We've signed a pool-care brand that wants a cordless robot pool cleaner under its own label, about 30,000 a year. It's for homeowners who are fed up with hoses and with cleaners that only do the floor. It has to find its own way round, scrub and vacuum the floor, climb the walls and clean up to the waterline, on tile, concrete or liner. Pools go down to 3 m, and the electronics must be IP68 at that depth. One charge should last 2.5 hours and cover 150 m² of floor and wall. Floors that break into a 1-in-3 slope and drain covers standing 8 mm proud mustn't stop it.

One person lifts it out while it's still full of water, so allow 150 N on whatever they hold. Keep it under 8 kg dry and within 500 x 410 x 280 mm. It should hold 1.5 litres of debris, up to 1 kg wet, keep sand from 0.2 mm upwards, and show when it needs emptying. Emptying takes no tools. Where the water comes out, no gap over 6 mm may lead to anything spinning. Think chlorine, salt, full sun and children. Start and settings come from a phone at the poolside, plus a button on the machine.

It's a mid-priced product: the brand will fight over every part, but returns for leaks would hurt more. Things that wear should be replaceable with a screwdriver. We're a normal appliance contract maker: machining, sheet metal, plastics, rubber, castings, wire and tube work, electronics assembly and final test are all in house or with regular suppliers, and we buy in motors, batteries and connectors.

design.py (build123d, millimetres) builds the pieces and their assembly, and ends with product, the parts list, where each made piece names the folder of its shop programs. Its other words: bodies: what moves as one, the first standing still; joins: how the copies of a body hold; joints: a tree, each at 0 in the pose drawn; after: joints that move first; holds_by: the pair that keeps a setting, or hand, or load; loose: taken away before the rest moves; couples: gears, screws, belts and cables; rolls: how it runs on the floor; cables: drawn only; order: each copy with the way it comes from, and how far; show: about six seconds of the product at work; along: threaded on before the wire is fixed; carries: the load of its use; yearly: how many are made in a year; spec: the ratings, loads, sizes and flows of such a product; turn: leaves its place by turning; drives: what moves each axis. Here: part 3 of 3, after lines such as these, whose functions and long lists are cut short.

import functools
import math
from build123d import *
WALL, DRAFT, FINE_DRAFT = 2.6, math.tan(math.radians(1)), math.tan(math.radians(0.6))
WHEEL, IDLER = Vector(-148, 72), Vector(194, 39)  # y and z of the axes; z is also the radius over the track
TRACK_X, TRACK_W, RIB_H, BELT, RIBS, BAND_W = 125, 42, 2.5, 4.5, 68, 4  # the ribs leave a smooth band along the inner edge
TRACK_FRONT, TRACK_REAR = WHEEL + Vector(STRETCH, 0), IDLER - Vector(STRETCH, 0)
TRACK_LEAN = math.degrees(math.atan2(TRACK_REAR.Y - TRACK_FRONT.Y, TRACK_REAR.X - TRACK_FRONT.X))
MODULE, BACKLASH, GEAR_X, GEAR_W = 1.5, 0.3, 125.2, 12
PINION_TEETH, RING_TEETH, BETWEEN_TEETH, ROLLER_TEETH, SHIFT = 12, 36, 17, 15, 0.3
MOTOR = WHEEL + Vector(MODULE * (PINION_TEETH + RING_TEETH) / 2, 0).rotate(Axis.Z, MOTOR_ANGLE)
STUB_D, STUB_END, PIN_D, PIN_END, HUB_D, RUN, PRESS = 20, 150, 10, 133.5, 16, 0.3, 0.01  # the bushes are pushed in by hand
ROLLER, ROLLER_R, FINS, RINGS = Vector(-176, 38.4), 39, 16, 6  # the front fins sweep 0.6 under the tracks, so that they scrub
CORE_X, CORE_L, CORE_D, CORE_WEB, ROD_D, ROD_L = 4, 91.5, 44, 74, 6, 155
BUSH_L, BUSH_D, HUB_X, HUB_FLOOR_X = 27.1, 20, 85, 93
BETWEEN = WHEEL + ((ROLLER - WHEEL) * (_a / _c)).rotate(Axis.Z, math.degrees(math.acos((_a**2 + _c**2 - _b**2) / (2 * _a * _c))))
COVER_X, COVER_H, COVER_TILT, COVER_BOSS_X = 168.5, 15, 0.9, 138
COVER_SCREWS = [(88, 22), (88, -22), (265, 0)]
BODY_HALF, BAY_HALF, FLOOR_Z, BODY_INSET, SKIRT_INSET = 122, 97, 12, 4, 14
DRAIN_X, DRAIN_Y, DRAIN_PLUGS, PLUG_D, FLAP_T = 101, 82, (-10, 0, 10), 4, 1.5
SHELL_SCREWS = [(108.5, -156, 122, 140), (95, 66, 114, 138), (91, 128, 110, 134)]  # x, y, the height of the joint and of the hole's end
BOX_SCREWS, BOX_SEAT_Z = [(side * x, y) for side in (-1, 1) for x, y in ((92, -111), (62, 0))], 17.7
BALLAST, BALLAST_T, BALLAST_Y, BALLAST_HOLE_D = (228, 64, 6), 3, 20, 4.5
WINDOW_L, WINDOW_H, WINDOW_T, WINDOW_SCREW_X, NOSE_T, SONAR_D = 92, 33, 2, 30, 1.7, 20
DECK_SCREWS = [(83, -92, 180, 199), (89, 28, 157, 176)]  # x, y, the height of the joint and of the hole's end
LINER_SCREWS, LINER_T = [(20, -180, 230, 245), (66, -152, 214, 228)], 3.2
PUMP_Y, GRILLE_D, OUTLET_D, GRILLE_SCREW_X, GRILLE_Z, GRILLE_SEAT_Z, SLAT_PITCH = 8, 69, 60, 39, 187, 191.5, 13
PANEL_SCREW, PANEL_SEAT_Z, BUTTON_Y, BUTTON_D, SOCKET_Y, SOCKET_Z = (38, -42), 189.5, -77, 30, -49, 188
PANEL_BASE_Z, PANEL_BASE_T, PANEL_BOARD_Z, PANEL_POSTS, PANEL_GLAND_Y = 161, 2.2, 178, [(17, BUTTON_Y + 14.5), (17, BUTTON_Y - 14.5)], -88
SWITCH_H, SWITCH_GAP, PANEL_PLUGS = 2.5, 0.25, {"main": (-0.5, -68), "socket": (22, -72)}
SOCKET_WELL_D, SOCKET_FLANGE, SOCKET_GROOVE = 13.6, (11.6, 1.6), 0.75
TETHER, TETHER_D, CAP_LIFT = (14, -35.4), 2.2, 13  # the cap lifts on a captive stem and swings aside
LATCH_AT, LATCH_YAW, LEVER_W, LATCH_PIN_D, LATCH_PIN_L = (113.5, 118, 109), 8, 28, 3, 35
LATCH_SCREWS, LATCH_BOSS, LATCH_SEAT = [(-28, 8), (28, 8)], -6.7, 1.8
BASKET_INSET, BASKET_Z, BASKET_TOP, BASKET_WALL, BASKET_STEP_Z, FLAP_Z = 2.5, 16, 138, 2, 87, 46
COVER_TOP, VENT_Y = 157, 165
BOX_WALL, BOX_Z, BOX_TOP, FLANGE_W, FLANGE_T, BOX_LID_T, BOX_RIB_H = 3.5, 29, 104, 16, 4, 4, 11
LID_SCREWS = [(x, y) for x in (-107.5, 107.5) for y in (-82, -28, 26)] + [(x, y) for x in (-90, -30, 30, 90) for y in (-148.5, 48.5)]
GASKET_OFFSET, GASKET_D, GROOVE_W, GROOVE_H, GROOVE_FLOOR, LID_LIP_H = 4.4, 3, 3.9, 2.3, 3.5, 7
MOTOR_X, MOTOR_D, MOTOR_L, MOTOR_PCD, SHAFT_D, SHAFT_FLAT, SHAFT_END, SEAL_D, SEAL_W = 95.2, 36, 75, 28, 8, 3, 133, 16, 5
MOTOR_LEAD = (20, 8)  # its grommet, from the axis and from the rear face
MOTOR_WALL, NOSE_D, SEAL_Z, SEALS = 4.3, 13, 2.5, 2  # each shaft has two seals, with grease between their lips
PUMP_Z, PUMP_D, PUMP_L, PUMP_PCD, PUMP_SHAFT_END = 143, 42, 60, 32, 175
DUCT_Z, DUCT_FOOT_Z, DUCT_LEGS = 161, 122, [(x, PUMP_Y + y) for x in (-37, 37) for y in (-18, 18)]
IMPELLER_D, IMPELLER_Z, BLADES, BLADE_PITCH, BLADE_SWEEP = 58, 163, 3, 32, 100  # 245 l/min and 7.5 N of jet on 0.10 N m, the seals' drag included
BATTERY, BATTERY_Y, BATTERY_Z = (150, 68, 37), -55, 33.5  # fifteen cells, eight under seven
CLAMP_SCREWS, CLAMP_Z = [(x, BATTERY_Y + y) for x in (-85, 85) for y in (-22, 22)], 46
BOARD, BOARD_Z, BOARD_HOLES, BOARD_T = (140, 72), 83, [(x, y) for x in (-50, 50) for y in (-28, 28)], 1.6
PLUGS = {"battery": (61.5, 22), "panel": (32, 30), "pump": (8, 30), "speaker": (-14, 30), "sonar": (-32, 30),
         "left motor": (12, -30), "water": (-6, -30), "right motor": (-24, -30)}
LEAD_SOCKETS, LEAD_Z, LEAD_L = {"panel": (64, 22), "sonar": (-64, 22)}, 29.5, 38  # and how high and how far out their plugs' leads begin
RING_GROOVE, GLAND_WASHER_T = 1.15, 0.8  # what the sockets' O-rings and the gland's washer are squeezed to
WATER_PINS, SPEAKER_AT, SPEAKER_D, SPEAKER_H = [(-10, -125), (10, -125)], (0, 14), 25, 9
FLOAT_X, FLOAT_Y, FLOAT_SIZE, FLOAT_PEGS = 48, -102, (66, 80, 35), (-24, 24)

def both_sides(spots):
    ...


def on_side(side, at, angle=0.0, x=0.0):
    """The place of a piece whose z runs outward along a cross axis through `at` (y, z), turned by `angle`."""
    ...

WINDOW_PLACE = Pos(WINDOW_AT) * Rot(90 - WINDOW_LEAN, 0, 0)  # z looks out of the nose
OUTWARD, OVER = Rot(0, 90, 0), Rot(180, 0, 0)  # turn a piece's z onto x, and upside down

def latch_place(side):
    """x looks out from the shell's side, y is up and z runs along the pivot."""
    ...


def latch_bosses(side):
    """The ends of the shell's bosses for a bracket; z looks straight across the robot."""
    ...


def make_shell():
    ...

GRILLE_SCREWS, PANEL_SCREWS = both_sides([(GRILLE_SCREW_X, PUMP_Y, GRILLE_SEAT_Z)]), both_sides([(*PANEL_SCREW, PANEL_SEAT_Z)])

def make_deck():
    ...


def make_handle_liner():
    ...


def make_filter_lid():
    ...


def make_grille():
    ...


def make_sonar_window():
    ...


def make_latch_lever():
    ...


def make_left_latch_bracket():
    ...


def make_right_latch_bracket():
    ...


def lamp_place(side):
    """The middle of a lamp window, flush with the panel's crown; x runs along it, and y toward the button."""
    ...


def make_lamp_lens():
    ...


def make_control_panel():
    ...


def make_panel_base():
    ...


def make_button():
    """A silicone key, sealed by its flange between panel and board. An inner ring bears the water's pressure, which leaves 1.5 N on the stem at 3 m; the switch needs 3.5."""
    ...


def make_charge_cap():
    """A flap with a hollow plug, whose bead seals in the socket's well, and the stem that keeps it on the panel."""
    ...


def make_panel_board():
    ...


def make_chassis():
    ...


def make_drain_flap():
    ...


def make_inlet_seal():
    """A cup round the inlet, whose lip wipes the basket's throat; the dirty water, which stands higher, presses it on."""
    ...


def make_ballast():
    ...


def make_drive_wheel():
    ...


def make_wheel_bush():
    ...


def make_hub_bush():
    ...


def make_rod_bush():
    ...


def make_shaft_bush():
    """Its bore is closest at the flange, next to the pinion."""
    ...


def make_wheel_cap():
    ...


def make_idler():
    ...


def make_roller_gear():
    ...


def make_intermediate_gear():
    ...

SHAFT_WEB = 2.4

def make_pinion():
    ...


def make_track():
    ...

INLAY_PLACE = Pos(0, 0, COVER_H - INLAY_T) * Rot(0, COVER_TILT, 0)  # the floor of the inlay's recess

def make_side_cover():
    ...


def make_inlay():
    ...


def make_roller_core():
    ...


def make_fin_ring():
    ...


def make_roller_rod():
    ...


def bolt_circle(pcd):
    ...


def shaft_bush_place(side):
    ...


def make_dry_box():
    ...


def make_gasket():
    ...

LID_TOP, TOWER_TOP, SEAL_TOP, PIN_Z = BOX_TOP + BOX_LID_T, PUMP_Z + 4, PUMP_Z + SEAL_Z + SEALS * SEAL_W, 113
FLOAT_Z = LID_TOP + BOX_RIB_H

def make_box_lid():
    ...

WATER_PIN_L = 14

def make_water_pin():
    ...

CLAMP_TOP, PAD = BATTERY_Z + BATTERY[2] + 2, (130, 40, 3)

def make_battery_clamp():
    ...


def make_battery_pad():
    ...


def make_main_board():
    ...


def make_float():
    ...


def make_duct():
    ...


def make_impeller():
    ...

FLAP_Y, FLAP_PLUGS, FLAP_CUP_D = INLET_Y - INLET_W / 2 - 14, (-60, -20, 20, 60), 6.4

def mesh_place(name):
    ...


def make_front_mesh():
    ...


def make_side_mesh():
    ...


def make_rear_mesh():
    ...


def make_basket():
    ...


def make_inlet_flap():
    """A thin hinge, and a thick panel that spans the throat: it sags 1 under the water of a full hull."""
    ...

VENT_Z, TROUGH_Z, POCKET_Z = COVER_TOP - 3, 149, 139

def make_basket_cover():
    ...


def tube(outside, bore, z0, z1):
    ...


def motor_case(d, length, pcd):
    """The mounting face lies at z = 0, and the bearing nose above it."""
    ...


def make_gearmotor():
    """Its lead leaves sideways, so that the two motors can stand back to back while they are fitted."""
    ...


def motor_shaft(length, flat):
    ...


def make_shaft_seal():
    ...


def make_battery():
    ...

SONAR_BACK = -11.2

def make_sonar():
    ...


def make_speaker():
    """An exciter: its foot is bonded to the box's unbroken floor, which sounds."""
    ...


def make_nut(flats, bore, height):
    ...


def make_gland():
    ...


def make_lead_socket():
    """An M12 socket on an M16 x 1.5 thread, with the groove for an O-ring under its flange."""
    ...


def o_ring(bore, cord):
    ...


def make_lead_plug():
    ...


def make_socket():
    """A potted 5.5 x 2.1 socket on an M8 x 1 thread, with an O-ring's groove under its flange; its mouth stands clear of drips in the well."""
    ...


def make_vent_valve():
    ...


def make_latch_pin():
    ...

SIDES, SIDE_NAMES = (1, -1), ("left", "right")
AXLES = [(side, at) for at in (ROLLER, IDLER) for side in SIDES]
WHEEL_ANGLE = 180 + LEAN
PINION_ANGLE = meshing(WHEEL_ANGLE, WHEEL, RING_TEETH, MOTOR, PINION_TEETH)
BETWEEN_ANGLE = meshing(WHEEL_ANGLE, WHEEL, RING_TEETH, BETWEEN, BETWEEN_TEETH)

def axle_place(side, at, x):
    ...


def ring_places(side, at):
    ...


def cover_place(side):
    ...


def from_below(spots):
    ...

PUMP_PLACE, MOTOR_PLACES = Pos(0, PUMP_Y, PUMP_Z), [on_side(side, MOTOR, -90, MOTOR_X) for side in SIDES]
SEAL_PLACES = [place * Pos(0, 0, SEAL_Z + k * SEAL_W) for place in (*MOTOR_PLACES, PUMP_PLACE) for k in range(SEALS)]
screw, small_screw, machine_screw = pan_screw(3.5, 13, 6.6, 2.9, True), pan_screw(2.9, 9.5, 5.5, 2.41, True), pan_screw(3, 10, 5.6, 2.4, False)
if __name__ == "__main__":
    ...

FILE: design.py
    track, side_cover, inlay, wheel, wheel_bush, wheel_cap = make_track(), make_side_cover(), make_inlay(), make_drive_wheel(), make_wheel_bush(), make_wheel_cap()
    pinion, intermediate, roller_gear, idler, hub_bush = make_pinion(), make_intermediate_gear(), make_roller_gear(), make_idler(), make_hub_bush()
    core, fin_ring, rod, rod_bush, washer = make_roller_core(), make_fin_ring(), make_roller_rod(), make_rod_bush(), tube(12, 4.3, 0, 1)
    gearmotor, gearmotor_shaft, seal = make_gearmotor(), motor_shaft(SHAFT_END - MOTOR_X, 15), make_shaft_seal()
    lever, latch_pin, drain_flap, side_mesh, foam = make_latch_lever(), make_latch_pin(), make_drain_flap(), make_side_mesh(), make_float()
    lead_socket, socket_ring, lead_plug, lock_nut = make_lead_socket(), o_ring(16, 1.5), make_lead_plug(), make_nut(19, 16, 3)
    water_pin, lens, shaft_bush = make_water_pin(), make_lamp_lens(), make_shaft_bush()
    assembly = Compound(children=[
        Location() * make_chassis(),  # Chassis-1
        *[Pos(side * DRAIN_X, DRAIN_Y, FLOOR_Z) * drain_flap for side in SIDES],  # Drain flap
        Location() * make_inlet_seal(),  # Inlet seal-1
        Pos(0, BALLAST_Y, BOX_SEAT_Z) * make_ballast(),  # Ballast-1
        Location() * make_shell(),  # Shell-1
        *[place * screw for place in from_below(both_sides(SHELL_SCREWS))],  # Shell screw
        Location() * make_deck(),  # Deck-1
        *[place * screw for place in from_below(both_sides(DECK_SCREWS))],  # Deck screw
        Location() * make_handle_liner(),  # Handle liner-1
        *[place * small_screw for place in from_below(both_sides(LINER_SCREWS))],  # Liner screw
        Location() * make_grille(),  # Grille-1
        *[Pos(spot) * small_screw for spot in GRILLE_SCREWS],  # Grille screw
        WINDOW_PLACE * make_sonar_window(),  # Sonar window-1
        WINDOW_PLACE * make_sonar(),  # Sonar-1
        *[WINDOW_PLACE * Pos(side * WINDOW_SCREW_X, 0, SONAR_BACK) * OVER * small_screw for side in SIDES],  # Sonar screw
        Location() * make_control_panel(),  # Control panel-1
        *[Pos(spot) * small_screw for spot in PANEL_SCREWS],  # Panel screw
        Location() * make_panel_base(),  # Panel base-1
        *[lamp_place(side) * lens for side in SIDES],  # Lamp lens
        Location() * make_button(),  # Button-1
        Location() * make_charge_cap(),  # Charge cap-1
        Pos(0, SOCKET_Y, SOCKET_Z) * make_socket(),  # Charging socket-1
        Pos(0, SOCKET_Y, SOCKET_Z + SOCKET_GROOVE / 2) * o_ring(8, 1),  # Charging socket O-ring-1
        Pos(0, SOCKET_Y, SOCKET_Z - 6) * make_nut(13, 8, 4),  # Socket nut-1
        Pos(0, 0, PANEL_BOARD_Z) * make_panel_board(),  # Panel board-1
        *[Pos(x, y, PANEL_BOARD_Z) * OVER * small_screw for x, y in both_sides(PANEL_POSTS)],  # Panel board screw
        Location() * make_filter_lid(),  # Filter lid-1
        latch_place(1) * make_left_latch_bracket(),  # Left latch bracket-1
        latch_place(-1) * make_right_latch_bracket(),  # Right latch bracket-1
        *[latch_place(side) * lever for side in SIDES],  # Latch lever
        *[latch_place(side) * Rot(90 - 90 * side, 0, 0) * Pos(0, 0, -LATCH_PIN_L / 2) * latch_pin for side in SIDES],  # Latch pin
        *[place * Pos(0, 0, LATCH_SEAT) * small_screw for side in SIDES for place in latch_bosses(side)],  # Latch screw
        Location() * make_basket(),  # Basket-1
        mesh_place("front") * make_front_mesh(),  # Front mesh-1
        *[mesh_place(name) * side_mesh for name in SIDE_NAMES],  # Side mesh
        mesh_place("rear") * make_rear_mesh(),  # Rear mesh-1
        Pos(0, FLAP_Y, FLAP_Z) * make_inlet_flap(),  # Inlet flap-1
        Location() * make_basket_cover(),  # Basket cover-1
        Pos(0, VENT_Y, VENT_Z) * make_vent_valve(),  # Air vent valve-1
        Location() * make_dry_box(),  # Dry box-1
        *[place * screw for place in from_below((x, y, BOX_SEAT_Z) for x, y in BOX_SCREWS)],  # Box screw
        Pos(0, 0, BOX_TOP - GROOVE_H / 2) * make_gasket(),  # Box gasket-1
        Location() * make_box_lid(),  # Box lid-1
        *[Pos(x, y, LID_TOP) * screw for x, y in LID_SCREWS],  # Box lid screw
        Pos(0, BATTERY_Y, BATTERY_Z) * make_battery(),  # Battery-1
        Pos(0, BATTERY_Y, CLAMP_TOP + 0.5 - PAD[2]) * make_battery_pad(),  # Battery pad-1
        Location() * make_battery_clamp(),  # Battery clamp-1
        *[Pos(x, y, CLAMP_Z + 2.4) * screw for x, y in CLAMP_SCREWS],  # Clamp screw
        Pos(0, BATTERY_Y, BOARD_Z) * make_main_board(),  # Main board-1
        *[Pos(x, BATTERY_Y + y, BOARD_Z + BOARD_T) * small_screw for x, y in BOARD_HOLES],  # Main board screw
        Pos(*SPEAKER_AT, BOX_Z + BOX_WALL) * make_speaker(),  # Speaker-1
        *[Pos(x, y, PIN_Z) * water_pin for x, y in WATER_PINS],  # Water sensing pin
        Pos(*LEAD_SOCKETS["panel"], LID_TOP) * lead_socket,  # Panel lead socket-1
        Pos(*LEAD_SOCKETS["sonar"], LID_TOP) * lead_socket,  # Sonar lead socket-1
        *[Pos(x, y, LID_TOP + RING_GROOVE / 2) * socket_ring for x, y in LEAD_SOCKETS.values()],  # Socket O-ring
        *[Pos(x, y, BOX_TOP) * OVER * lock_nut for x, y in LEAD_SOCKETS.values()],  # Lock nut
        Pos(*LEAD_SOCKETS["panel"], LID_TOP) * lead_plug,  # Panel lead plug-1
        Pos(*LEAD_SOCKETS["sonar"], LID_TOP) * lead_plug,  # Sonar lead plug-1
        Pos(0, PANEL_GLAND_Y, PANEL_BASE_Z - PANEL_BASE_T - GLAND_WASHER_T) * OVER * make_gland(),  # Cable gland-1
        Pos(0, PANEL_GLAND_Y, PANEL_BASE_Z - PANEL_BASE_T - GLAND_WASHER_T / 2) * tube(16, 12, -0.5, 0.5),  # Gland washer-1
        Pos(0, PANEL_GLAND_Y, PANEL_BASE_Z) * make_nut(18, 12, 6),  # Gland nut-1
        *[Pos(side * FLOAT_X, FLOAT_Y, FLOAT_Z) * foam for side in SIDES],  # Float
        *[place * gearmotor for place in MOTOR_PLACES],  # Gearmotor
        *[on_side(side, MOTOR, PINION_ANGLE, MOTOR_X) * gearmotor_shaft for side in SIDES],  # Gearmotor shaft
        *[place * Pos(p.X, p.Y, MOTOR_WALL) * machine_screw for place in MOTOR_PLACES for p in bolt_circle(MOTOR_PCD)],  # Gearmotor screw
        PUMP_PLACE * motor_case(PUMP_D, PUMP_L, PUMP_PCD),  # Pump motor-1
        PUMP_PLACE * motor_shaft(PUMP_SHAFT_END - PUMP_Z, 13),  # Pump motor shaft-1
        *[Pos(p.X, PUMP_Y + p.Y, TOWER_TOP) * machine_screw for p in bolt_circle(PUMP_PCD)],  # Pump motor screw
        *[place * seal for place in SEAL_PLACES],  # Shaft seal
        *[shaft_bush_place(side) * shaft_bush for side in SIDES],  # Shaft bush
        Pos(0, PUMP_Y, IMPELLER_Z) * make_impeller(),  # Impeller-1
        Location() * make_duct(),  # Pump duct-1
        *[Pos(x, y, DUCT_FOOT_Z + 2.4) * screw for x, y in DUCT_LEGS],  # Duct screw
        *[on_side(side, MOTOR, PINION_ANGLE, GEAR_X) * pinion for side in SIDES],  # Pinion
        *[place * Pos(0, 0, SHAFT_WEB) * machine_screw for place in (*(on_side(side, MOTOR, 0, SHAFT_END) for side in SIDES), Pos(0, PUMP_Y, PUMP_SHAFT_END))],  # Shaft screw
        *[on_side(side, WHEEL, WHEEL_ANGLE, GEAR_X) * wheel for side in SIDES],  # Drive wheel
        *[on_side(side, WHEEL, WHEEL_ANGLE, GEAR_X) * wheel_bush for side in SIDES],  # Wheel bush
        *[on_side(side, WHEEL, 0, STUB_END) * wheel_cap for side in SIDES],  # Wheel cap
        *[on_side(side, WHEEL, 0, STUB_END + 2.4) * screw for side in SIDES],  # Wheel screw
        *[on_side(side, BETWEEN, BETWEEN_ANGLE, GEAR_X) * intermediate for side in SIDES],  # Intermediate gear
        *[on_side(side, BETWEEN, 0, PIN_END) * washer for side in SIDES],  # Gear washer
        *[on_side(side, BETWEEN, 0, PIN_END + 1) * screw for side in SIDES],  # Gear screw
        *[axle_place(side, ROLLER, GEAR_X) * roller_gear for side in SIDES],  # Roller gear
        *[axle_place(side, IDLER, GEAR_X) * idler for side in SIDES],  # Idler
        *[on_side(side, at, 0, BODY_HALF + 1) * OVER * hub_bush for side, at in AXLES],  # Hub bush
        *[on_side(side, at, 0, HUB_FLOOR_X + WALL) * screw for side, at in AXLES],  # Hub screw
        *[axle_place(side, at, CORE_X) * core for side, at in AXLES],  # Roller core
        *[axle_place(side, at, CORE_X) * rod_bush for side, at in AXLES],  # Rod bush
        *[place * fin_ring for side, at in AXLES for place in ring_places(side, at)],  # Fin ring
        *[on_side(1, at, 0, -ROD_L / 2) * rod for at in (ROLLER, IDLER)],  # Roller rod
        *[on_side(side, TRACK_FRONT, TRACK_LEAN, TRACK_X) * track for side in SIDES],  # Track
        *[cover_place(side) * side_cover for side in SIDES],  # Side cover
        *[cover_place(side) * Pos(s, t, COVER_BOSS_X - COVER_X + 2.4) * screw for side in SIDES for s, t in COVER_SCREWS],  # Cover screw
        *[cover_place(side) * INLAY_PLACE * inlay for side in SIDES],  # Side inlay
    ])


def copies(name, last, first=1):
    return [f"{name}-{k}" for k in range(first, last + 1)]


def made(name, material, finish):
    return {name: {"folder": name.lower().replace(" ", "_"), "material": material, "finish": finish}}


def tapped(spots, top, depth):
    return [{"male": False, "d": 3, "pitch": 0.5, "from": [p.X, p.Y, top], "to": [p.X, p.Y, top - depth]} for p in spots]


def put(names, way=None, travel=30):
    return {"put": [names] if isinstance(names, str) else names, **({"from": list(way), "travel": travel} if way else {})}


def group(name, *steps):
    return {"group": name, "steps": list(steps)}


def spot(place, *at):
    return list((place * Pos(*at)).position)


def hinge(name, on_axis, side=1, x=GEAR_X):
    return {"name": name, "type": "hinge", "on": "frame", "moves": name, "at": [side * x, on_axis.X, on_axis.Y], "axis": [1, 0, 0]}


def cable(d, leaves, arrives, *points):
    """A cable through points, with its direction at each end; it runs straight through a gland."""
    line = [Vector(p) for p in points]
    ways = [Vector(leaves), *((b - p).normalized() + (p - a).normalized() for a, p, b in zip(line, line[1:], line[2:])), Vector(arrives)]
    for k, (a, b) in enumerate(zip(line, line[1:])):
        if (a.X, a.Y) == (b.X, b.Y):
            ways[k] = ways[k + 1] = b - a
    return {"d": d, "finish": "black rubber", "through": [["frame", list(p), list(way.normalized())] for p, way in zip(line, ways)]}


def plug(name):
    return PLUGS[name][0], BATTERY_Y + PLUGS[name][1], BOARD_Z + BOARD_T


def to_lid(name, side):
    """The wires from the main board to a socket in the box's lid, long enough to lift the lid."""
    x, y = LEAD_SOCKETS[name]
    return cable(4, UP, UP, plug(name), (side * 44, -23, 98), (side * 53, -13, 86), (side * 52, -2, 52), (side * 60, 17, 48), (x, y, 76), (x, y, LID_TOP - 10))


def from_lid(name):
    """Where a lead leaves its plug."""
    x, y = LEAD_SOCKETS[name]
    return x, y - LEAD_L, LID_TOP + LEAD_Z


def thread(male, d, pitch, z0, z1):
    return {"male": male, "d": d, "pitch": pitch, "from": [0, 0, z0], "to": [0, 0, z1]}


def lead_ends(name, poles):
    return {f"{name} lead socket": {"bought": f"M12 panel socket, {poles} poles, M16x1.5, IP68", "material": "stainless steel 316", "grams": 18,
                                    "threads": [thread(True, 16, 1.5, 0, -10), thread(False, 12, 1, 13, 5)]},
            f"{name} lead plug": {"bought": f"M12 angled plug, {poles} poles, moulded on its PUR lead, IP68", "finish": BLACK, "grams": 16, "threads": [thread(True, 12, 1, 13, 5)]}}


def roller_half(k):
    return [f"Roller core-{k}", f"Rod bush-{k}", *copies("Fin ring", k * RINGS, (k - 1) * RINGS + 1)]


def roller_steps(k, side):
    core, bush, *rings = roller_half(k)
    return [put(core), put(bush, (-side, 0, 0), 15), *(put(ring, (side, 0, 0), 100) for ring in rings)]


def side_steps(k, side):
    out = (side, 0, 0)
    return [put([f"Roller gear-{k}", f"Idler-{k}"], out, 70), put([f"Hub screw-{k}", f"Hub screw-{k + 2}"], out, 90),
            put([f"Intermediate gear-{k}", f"Pinion-{k}"], out), put(f"Gear washer-{k}", out), put([f"Gear screw-{k}", f"Shaft screw-{k}"], out),
            group(f"wheel {k}", put(f"Drive wheel-{k}"), put(f"Wheel bush-{k}", (-side, 0, 0))), put(f"@wheel {k}", out, 45),
            put(f"Wheel cap-{k}", out), put(f"Wheel screw-{k}", out), put(f"Track-{k}", out, 45),
            put(f"Side cover-{k}", out, 40), put(copies("Cover screw", 3 * k, 3 * k - 2), out, 60), put(f"Side inlay-{k}", out, 20)]


def bracket_steps(k, side, name):
    out = (side, 0, 0)
    return [put(f"{name.title()} latch bracket-1", out), put(copies("Latch screw", 2 * k, 2 * k - 1), out)]


def lever_steps(k, side):
    rise, out = Vector(0, 0, 2), latch_place(side).x_axis.direction
    return [{"put": [f"Latch lever-{k}"], "path": [list(rise), list(out * 20)]}, put(f"Latch pin-{k}", latch_place(side).z_axis.direction * -side, 50)]


UP, DOWN, AHEAD, ASTERN, LEFT, RIGHT = (0, 0, 1), (0, 0, -1), (0, -1, 0), (0, 1, 0), (1, 0, 0), (-1, 0, 0)
NOSE_OUT, NOSE_IN = tuple(WINDOW_PLACE.z_axis.direction), tuple(-WINDOW_PLACE.z_axis.direction)
MESH_WAYS = {"Front mesh-1": ASTERN, "Side mesh-1": RIGHT, "Side mesh-2": LEFT, "Rear mesh-1": AHEAD}
PAIRS = list(zip((1, 2), SIDES, SIDE_NAMES))
SILVER, BLACK, SMOKED, NATURAL = "#b4b6bc plastic", "#18181a plastic", "#0e0e12 plastic", "#e6e4dc plastic"
SCREW, SMALL_SCREW = ({"bought": f"TAPPING {size}", "material": "stainless steel 316"} for size in ("3.5x13", "2.9x9.5"))
# The sealing screws' O-rings lie in their heads and are not drawn
SEALING_SCREW = {"bought": "sealing screw M3x10, pan head with O-ring and locking patch", "material": "stainless steel 316", "grams": 0.9,
                 "threads": [thread(True, 3, 0.5, 0, -10)]}
# The motors' noses, and their tapped stainless shafts with a flat and a plunge-ground journal, are made to order; each motor is drawn as case and shaft
GEARMOTOR = "brushless gear motor 36 mm, 18.5 V 8 W, 33:1, 94 rpm, 0.55 N m, with Hall encoder"
PUMP_MOTOR = "brushless motor 42 x 60 mm, 18.5 V 35 W 3200 rpm, 0.105 N m"
LATCH_OPEN = 104  # where a lever lies on the track
UNLATCHED = {"left latch": LATCH_OPEN, "right latch": LATCH_OPEN}

product = {
    "name": "Cordless tracked pool cleaning robot",
    "yearly": 30000,
    "pieces": {
        **made("Chassis", "ASA", SILVER), **made("Shell", "ASA", SILVER), **made("Deck", "ASA", SILVER), **made("Handle liner", "ASA", SILVER),
        **made("Grille", "ASA", BLACK), **made("Sonar window", "PC", SMOKED), **made("Control panel", "PC", SMOKED), **made("Panel base", "PC", SMOKED),
        **made("Lamp lens", "PC", "clear"), **made("Button", "silicone", BLACK), **made("Charge cap", "silicone", BLACK), **made("Filter lid", "PC", "clear"),
        **made("Left latch bracket", "ASA", SILVER), **made("Right latch bracket", "ASA", SILVER), **made("Latch lever", "acetal (POM)", SILVER),
        **made("Basket", "PP", BLACK), **made("Basket cover", "PC", "clear"), **made("Inlet flap", "silicone", NATURAL), **made("Drain flap", "silicone", BLACK),
        **made("Inlet seal", "silicone", BLACK), **made("Shaft bush", "acetal (POM)", NATURAL),
        # The meshes are 180 micrometre polyester screen, drawn as closed sheets
        **made("Front mesh", "fabric", NATURAL), **made("Side mesh", "fabric", NATURAL), **made("Rear mesh", "fabric", NATURAL),
        **made("Dry box", "PC-ABS", BLACK), **made("Box lid", "PC-ABS", BLACK), **made("Box gasket", "silicone", "#c04030 plastic"),

        # The pad is soft EVA foam; the floats are rigid closed-cell foam that bears the depth
        **made("Battery clamp", "ABS", BLACK), **made("Battery pad", "foam", BLACK), **made("Float", "foam", NATURAL),
        **made("Main board", "FR4", "green"), **made("Panel board", "FR4", "green"),
        **made("Ballast", "stainless steel 316", "stainless steel"), **made("Water sensing pin", "stainless steel 316", "stainless steel"),
        **made("Impeller", "PP-GF30", BLACK), **made("Pump duct", "ABS", BLACK),
        **made("Pinion", "acetal (POM)", NATURAL), **made("Intermediate gear", "acetal (POM)", NATURAL), **made("Roller gear", "PBT-GF30", BLACK),
        **made("Drive wheel", "PBT-GF30", BLACK), **made("Idler", "PBT-GF30", BLACK), **made("Wheel cap", "acetal (POM)", NATURAL),
        **made("Wheel bush", "acetal (POM)", NATURAL), **made("Hub bush", "acetal (POM)", NATURAL), **made("Rod bush", "acetal (POM)", NATURAL),
        **made("Roller core", "ABS", BLACK), **made("Fin ring", "TPE", BLACK), **made("Roller rod", "stainless steel 316", "stainless steel"),
        **made("Track", "rubber EPDM", "black rubber"), **made("Side cover", "ASA", SILVER), **made("Side inlay", "ASA", BLACK),
        "Gearmotor": {"bought": GEARMOTOR, "finish": "steel", "grams": 290, "threads": tapped(bolt_circle(MOTOR_PCD), 0, 8)},
        "Gearmotor shaft": {"bought": GEARMOTOR, "material": "stainless steel 316", "grams": 20, "threads": tapped([Vector()], SHAFT_END - MOTOR_X, 10)},
        "Pump motor": {"bought": PUMP_MOTOR, "finish": "steel", "grams": 305, "threads": tapped(bolt_circle(PUMP_PCD), 0, 8)},
        "Pump motor shaft": {"bought": PUMP_MOTOR, "material": "stainless steel 316", "grams": 18, "threads": tapped([Vector()], PUMP_SHAFT_END - PUMP_Z, 10)},
        "Shaft seal": {"bought": "radial lip seal 8x16x5, FKM, stainless spring", "material": "rubber FKM", "finish": "black rubber", "grams": 1.5},
        "Battery": {"bought": "lithium-ion pack 5S3P 18650, 18.5 V 7.8 Ah 144 Wh, with protection board and thermistor", "finish": "#2a5db0 plastic", "grams": 750},
        "Sonar": {"bought": "potted underwater ultrasonic ranging module, 3.3 V, UART, IP68", "finish": BLACK, "grams": 45},
        "Speaker": {"bought": "audio exciter 25 mm, 8 ohm 1 W", "finish": BLACK, "grams": 18},
        "Charging socket": {"bought": "potted DC socket 5.5x2.1, M8x1, 24 V 5 A, IP68 unmated", "material": "stainless steel 316", "grams": 4, "threads": [thread(True, 8, 1, 0, -8)]},
        "Charging socket O-ring": {"bought": "ORING 8x1", "material": "rubber EPDM"}, "Socket nut": {"bought": "ISO4035 M8x1", "material": "stainless steel 316"},
        "Cable gland": {"bought": "GLAND M12", "finish": BLACK}, "Gland nut": {"bought": "ISO4035 M12x1.5", "material": "stainless steel 316"},
        "Gland washer": {"bought": "sealing washer 12x16x1, EPDM", "material": "rubber EPDM", "finish": "black rubber", "grams": 0.1},
        **lead_ends("Panel", 8), **lead_ends("Sonar", 4), "Socket O-ring": {"bought": "ORING 16x1.5", "material": "rubber EPDM"},
        "Lock nut": {"bought": "lock nut M16x1.5, 19 across flats, 3 high", "material": "stainless steel 316", "grams": 3, "threads": [thread(False, 16, 1.5, 0, 3)]},
        "Air vent valve": {"bought": "silicone umbrella valve 22 mm", "material": "silicone", "finish": NATURAL, "grams": 0.6},
        "Latch pin": {"bought": "hinge pin 3x35, knurled 3.25 at one end", "material": "stainless steel 316", "grams": 2},
        "Gear washer": {"bought": "ISO 7093 large washer 4.3x12x1", "material": "stainless steel 316"},
        "Gearmotor screw": SEALING_SCREW, "Pump motor screw": SEALING_SCREW, "Shaft screw": SEALING_SCREW,
        **{f"{name} screw": SCREW for name in ("Shell", "Deck", "Box", "Box lid", "Clamp", "Duct", "Wheel", "Gear", "Hub", "Cover")},
        **{f"{name} screw": SMALL_SCREW for name in ("Liner", "Grille", "Sonar", "Panel", "Panel board", "Latch", "Main board")},
    },
    "bodies": {
        "frame": ["Chassis-1"],  # with the tracks, which run round their wheels
        **{f"{name} {body}": members for k, _, name in PAIRS for body, members in {
            "wheel": [f"Drive wheel-{k}", f"Wheel bush-{k}"], "pinion": [f"Pinion-{k}", f"Gearmotor shaft-{k}", f"Shaft screw-{k}"],
            "intermediate": [f"Intermediate gear-{k}"],
            "front roller": [f"Roller gear-{k}", f"Hub screw-{k}", *roller_half(k)], "rear roller": [f"Idler-{k}", f"Hub screw-{k + 2}", *roller_half(k + 2)],
            "latch": [f"Latch lever-{k}"]}.items()},
        "impeller": ["Impeller-1", "Pump motor shaft-1", "Shaft screw-3"],
        "lid": ["Filter lid-1"],
        "charge cap": ["Charge cap-1"],
        "basket": ["Basket-1", *MESH_WAYS, "Inlet flap-1", "Basket cover-1", "Air vent valve-1"],
    },
    "joins": [
        *([bush, "Chassis-1", "press"] for bush in copies("Hub bush", 4)), *([f"Wheel bush-{k}", f"Drive wheel-{k}", "press"] for k in (1, 2)),
        *([part, f"Roller core-{k}", "press"] for k in range(1, 5) for part in roller_half(k)[1:]),  # the fin rings are stretched over keys
        *([f"Shaft seal-{k}", "Dry box-1" if k < 5 else "Box lid-1", "press"] for k in range(1, 7)), *([bush, "Dry box-1", "press"] for bush in copies("Shaft bush", 2)),
        *([foam, "Box lid-1", "press"] for foam in copies("Float", 2)), *([pin, "Box lid-1", "glue"] for pin in copies("Water sensing pin", 2)),
        *([part, "Chassis-1", "snap"] for part in (*copies("Drain flap", 2), "Inlet seal-1")), *([f"Side inlay-{k}", f"Side cover-{k}", "snap"] for k in (1, 2)),
        *([f"Latch pin-{k}", f"{name.title()} latch bracket-1", "press"] for k, _, name in PAIRS),
        *(["Basket-1", mesh, "overmould"] for mesh in MESH_WAYS),
        ["Inlet flap-1", "Basket-1", "snap"], ["Basket cover-1", "Basket-1", "snap"], ["Air vent valve-1", "Basket cover-1", "snap"],
        ["Panel base-1", "Control panel-1", "weld"],  # by ultrasound; the ridge that melts is not drawn
        *([lens, "Control panel-1", "glue"] for lens in copies("Lamp lens", 2)),
        ["Speaker-1", "Dry box-1", "glue"], ["Battery pad-1", "Battery-1", "glue"],
    ],
    "joints": [
        *(hinge(f"{name} {body}", at, side) for _, side, name in PAIRS
          for body, at in (("wheel", WHEEL), ("pinion", MOTOR), ("intermediate", BETWEEN), ("front roller", ROLLER), ("rear roller", IDLER))),
        {"name": "impeller", "type": "hinge", "on": "frame", "moves": "impeller", "at": [0, PUMP_Y, IMPELLER_Z], "axis": list(UP)},
        *({"name": f"{name} latch", "type": "hinge", "on": "frame", "moves": f"{name} latch", "at": spot(latch_place(side), 0, 0, 0),
           "axis": list(-latch_place(side).z_axis.direction), "range": [0, LATCH_OPEN], "holds_by": [f"Latch lever-{k}", "Filter lid-1"]} for k, side, name in PAIRS),
        {"name": "lid", "type": "slide", "on": "frame", "moves": "lid", "at": [0, 120, 150], "axis": list(UP), "range": [0, 170], "loose": True, "after": UNLATCHED},
        {"name": "basket", "type": "slide", "on": "frame", "moves": "basket", "at": [0, 120, 100], "axis": list(UP), "range": [0, 140], "loose": True,
         "after": {**UNLATCHED, "lid": 170}},
        {"name": "charge cap", "type": "turn-slide", "on": "frame", "moves": "charge cap", "at": [*TETHER, SOCKET_Z], "axis": list(UP),
         "range": {"slide": [0, CAP_LIFT], "turn": [0, 180]}, "after": {"charge cap.slide": CAP_LIFT}, "holds_by": ["Charge cap-1", "Control panel-1"]},
    ],
    "couples": [couple for k, _, name in PAIRS for couple in (
        {"follows": f"{name} pinion", "drive": f"{name} wheel", "ratio": -RING_TEETH / PINION_TEETH, "between": [f"Pinion-{k}", f"Drive wheel-{k}"]},
        {"follows": f"{name} intermediate", "drive": f"{name} wheel", "ratio": -RING_TEETH / BETWEEN_TEETH, "between": [f"Intermediate gear-{k}", f"Drive wheel-{k}"]},
        {"follows": f"{name} front roller", "drive": f"{name} intermediate", "ratio": -BETWEEN_TEETH / ROLLER_TEETH, "between": [f"Roller gear-{k}", f"Intermediate gear-{k}"]},
        {"follows": f"{name} rear roller", "drive": f"{name} wheel", "between": [f"Idler-{k}", f"Drive wheel-{k}"], "belt": f"Track-{k}"})],
    "drives": [
        *({"joint": f"{name} wheel", "by": [f"Gearmotor-{k}", f"Gearmotor shaft-{k}"], "rated": 1.4, "peak": 3.5, "speed": 186} for k, _, name in PAIRS),
        {"joint": "impeller", "by": ["Pump motor-1", "Pump motor shaft-1"], "rated": 0.105, "peak": 0.15, "speed": 19200},  # it is driven one way only
    ],
    "rolls": {"along": list(AHEAD), "wheels": [[f"{name} rear roller", *roller_half(k + 2)[2:]] for k, _, name in PAIRS], "driven_by": "left rear roller"},
    # Supply: the 18.5 V pack (21 V full, 10 A protection, thermistor) feeds the main board through a 7 A fuse and a reverse-polarity MOSFET.
    # Motor rail: 18.5 V, 2.8 A, 5 A peak, behind a MOSFET that the controller opens on a stall, out of the water and on charge; there is no stop button.
    #   Each gear motor: a DRV10987 (2 A, 3 A peak) and two Hall inputs, on a 7-core lead. Pump motor: a DRV10987, on a 3-core lead;
    #   it takes 1.85 A a phase with a clean basket, and is held to 2 A and slows as the basket fills. It idles while the nose lifts at a wall.
    # Logic rail: 3.3 V, 2 A, from an AP63203: controller and radio, inertial sensor, Hall sensors, amplifier, sonar and lamps.
    #   The button or the adapter starts it and the controller holds it on; off, the robot draws 40 uA. Under water the button is not heeded.
    #   Sonar: UART, 4 cores to the right socket. Panel: button, two lamps and the charge (on doubled poles), 8 cores to the left socket.
    #   Speaker: PAM8302, two wires. Water pins: an output and an analogue input, a wire with a push-on contact each.
    # Charge: a 21 V 2.5 A CC/CV adapter, through a 4 A fuse, a diode that keeps the socket dead, and a MOSFET; the pack ends at 20.7 V.
    #   The controller closes the MOSFET only from 0 to 45 C and under 21.5 V at the socket, and opens it when the pack is full.
    # Each lead from the box's lid has a loop that lets the lid stand 110 above the box; those of sonar and panel let the shell stand 160 above the chassis.
    "cables": [
        cable(4, ASTERN, AHEAD, (68, BATTERY_Y + BATTERY[1] / 2, 48), (68, -7, 52), (65, 1, 66), (62, -2, 81), (61.5, -15, 89), (*plug("battery")[:2], 89)),
        *(cable(3, DOWN, DOWN, spot(place, MOTOR_LEAD[0], 0, MOTOR_LEAD[1] - MOTOR_L), (side * 18, -110, 47), (side * 9, -106, 58), (side * 9, -105, 86),
                (side * 13, -95, 99), plug(f"{name} motor")) for (_, side, name), place in zip(PAIRS, MOTOR_PLACES)),
        cable(2.5, LEFT, DOWN, (PUMP_D / 2, PUMP_Y, 90), (32, 10, 80), (32, 18, 60), (12, 24, 50), (-12, 14, 52), (-8, -6, 56), (14, -10, 64), (22, -11, 88), (16, -18, 99), plug("pump")),
        *(cable(1.2, UP, DOWN, (3 * k - 5, SPEAKER_AT[1], BOX_Z + BOX_WALL + SPEAKER_H), (k - 14, 18, 46), (k - 26, 6, 66), (k - 24, -9, 90), (k - 19, -18, 97),
                Vector(plug("speaker")) + (k, 0, 0)) for k in (-1, 1)),
        *(cable(1.2, DOWN, DOWN, (x, y, PIN_Z - WATER_PIN_L), (x, y + 3, 62), (2.2 * x, -115, 41), (5 * x, -112, 38), (5 * x, -98, 38), (1.6 * x, -96, 39), (x / 5, -96, 56),
                (x / 5, -96, 90), (x / 10 - 4, -90, 97), plug("water")) for x, y in WATER_PINS),
        to_lid("panel", 1), to_lid("sonar", -1),
        cable(4, AHEAD, NOSE_OUT, from_lid("sonar"), (-56, -31, 143), (-36, -34, 151), (30, -34, 151), (44, -34, 138), (30, -34, 125), (6, -36, 125), (-8, -54, 135),
              (-9, -72, 129), (-9, -112, 130), spot(WINDOW_PLACE, 0, 0, -22)),
        cable(4, AHEAD, UP, from_lid("panel"), (62, -40, 142), (42, -53, 150), (-56, -53, 150), (-70, -52, 137), (-56, -50, 124), (-18, -48, 123), (-1, -60, 117), (0, -76, 118),
              (0, PANEL_GLAND_Y, 133.5), (0, PANEL_GLAND_Y, 167), (-1, -80, 173), (*PANEL_PLUGS["main"], PANEL_BOARD_Z)),
        cable(2, DOWN, UP, (0, SOCKET_Y, SOCKET_Z - 13), (11, -59, 165), (*PANEL_PLUGS["socket"], PANEL_BOARD_Z)),
    ],
    "order": [
        put("Chassis-1"), put(copies("Drain flap", 2), DOWN, 10), put("Inlet seal-1", UP, 120),
        *(put([f"Hub bush-{k}", f"Hub bush-{k + 2}"], (side, 0, 0)) for k, side, _ in PAIRS),
        put("Ballast-1", UP, 130),
        group("dry box", put("Dry box-1"),
              *(step for k, side, _ in PAIRS for step in (
                  {"put": [f"Gearmotor-{k}", f"Gearmotor shaft-{k}"], "path": [[-side * 39, 0, 0], [0, 0, 50]]}, put(copies("Gearmotor screw", 4 * k, 4 * k - 3), (side, 0, 0), 45),
                  *(put(part, (side, 0, 0), 40) for part in (*copies("Shaft seal", 2 * k, 2 * k - 1), f"Shaft bush-{k}")))),
              put(["Battery-1", "Speaker-1"], UP, 80), put("Battery pad-1", UP, 40), put("Battery clamp-1", UP, 70), put(copies("Clamp screw", 4), UP, 70),
              put("Main board-1", UP), put(copies("Main board screw", 4), UP, 40), put("Box gasket-1", UP, 10),
              group("box lid", put("Box lid-1"), put("Shaft seal-5", UP), put("Shaft seal-6", UP),
                    put(["Pump motor-1", "Pump motor shaft-1"], DOWN, 80), put(copies("Pump motor screw", 4), UP, 40),
                    put(copies("Socket O-ring", 2), UP, 15), put(["Panel lead socket-1", "Sonar lead socket-1", *copies("Water sensing pin", 2)], UP), put(copies("Lock nut", 2), DOWN)),
              put("@box lid", UP), put(copies("Box lid screw", len(LID_SCREWS)), UP),
              put("Impeller-1", UP), put("Shaft screw-3", UP), put("Pump duct-1", UP, 70), put(copies("Duct screw", 4), UP, 80), put(copies("Float", 2), UP)),
        put("@dry box", UP, 120), put(copies("Box screw", 4), DOWN),
        group("panel", put("Control panel-1"), put([*copies("Lamp lens", 2), "Charging socket O-ring-1"], UP), put("Charging socket-1", UP), put("Socket nut-1", DOWN),
              put("Charge cap-1", UP, 25), put("Button-1", DOWN, 40), put("Panel board-1", DOWN), put(copies("Panel board screw", 4), DOWN, 40),
              group("panel base", put("Panel base-1"), put("Gland washer-1", DOWN, 10), put("Cable gland-1", DOWN), put("Gland nut-1", UP)), put("@panel base", DOWN, 15)),
        group("shell", put("Shell-1"), put("Sonar window-1", NOSE_OUT, 60), put("Sonar-1", NOSE_IN, 20), put(copies("Sonar screw", 2), NOSE_IN, 20),
              *(step for pair in PAIRS for step in bracket_steps(*pair)),
              group("deck", put("Deck-1"), put("Handle liner-1", DOWN, 80), put(copies("Liner screw", 4), DOWN, 60)),
              put("@deck", UP, 60), put(copies("Deck screw", 4), DOWN, 140), put("@panel", UP, 65), put(copies("Panel screw", 2), UP)),
        # The plugs hang from the finished shell on their leads, and are screwed straight down onto the open box before the shell is lowered
        put(["Panel lead plug-1", "Sonar lead plug-1"], UP),
        put("@shell", UP, 160), put(copies("Shell screw", 6), DOWN, 125),
        *(step for k, name in ((1, "front"), (3, "rear")) for step in (
            group(f"{name} roller", *roller_steps(k, 1), put(f"Roller rod-{(k + 1) // 2}", RIGHT, 80),
                  group(f"{name} right half", *roller_steps(k + 1, -1)), put(f"@{name} right half", RIGHT, 80)),
            put(f"@{name} roller", DOWN, 80))),
        *(step for k, side, _ in PAIRS for step in side_steps(k, side)),
        put("Grille-1", UP), put(copies("Grille screw", 2), UP),
        # The meshes are laid in the mould first, and the basket is moulded over them
        group("basket", put("Basket-1"), *(put(mesh, way, 10) for mesh, way in MESH_WAYS.items()), put("Inlet flap-1", UP, 110),
              group("basket cover", put("Basket cover-1"), put("Air vent valve-1", UP, 10)), put("@basket cover", UP, 20)),
        put("@basket", UP, 140), put("Filter lid-1", UP, 60), *(step for k, side, _ in PAIRS for step in lever_steps(k, side)),
    ],
    "show": [
        {"move": {"left wheel": 360, "right wheel": 360, "impeller": 3600}, "seconds": 2.5, "steady": True},
        {"move": UNLATCHED, "seconds": 0.7}, {"move": {"lid": 170}, "seconds": 0.7}, {"move": {"basket": 140}, "seconds": 0.8},
        {"move": {"basket": 0}, "seconds": 0.6}, {"move": {"lid": 0}, "seconds": 0.5}, {"move": {"left latch": 0, "right latch": 0}, "seconds": 0.5},
    ],
    "carries": [{"on": ["Basket-1"], "newtons": 10}],
    # IP68 holds for the dry box, the sonar and the panel; the rest of the hull floods
    "spec": {"grams": 7000, "volts": 18.5, "watts": 51, "run_hours": 2.5, "ip": 68, "depth_m": 3,
             "loads": [{"on": "Deck-1", "newtons": 150, "way": [0, -0.9, 0.45], "at": [0, -178, 240]}]},
}
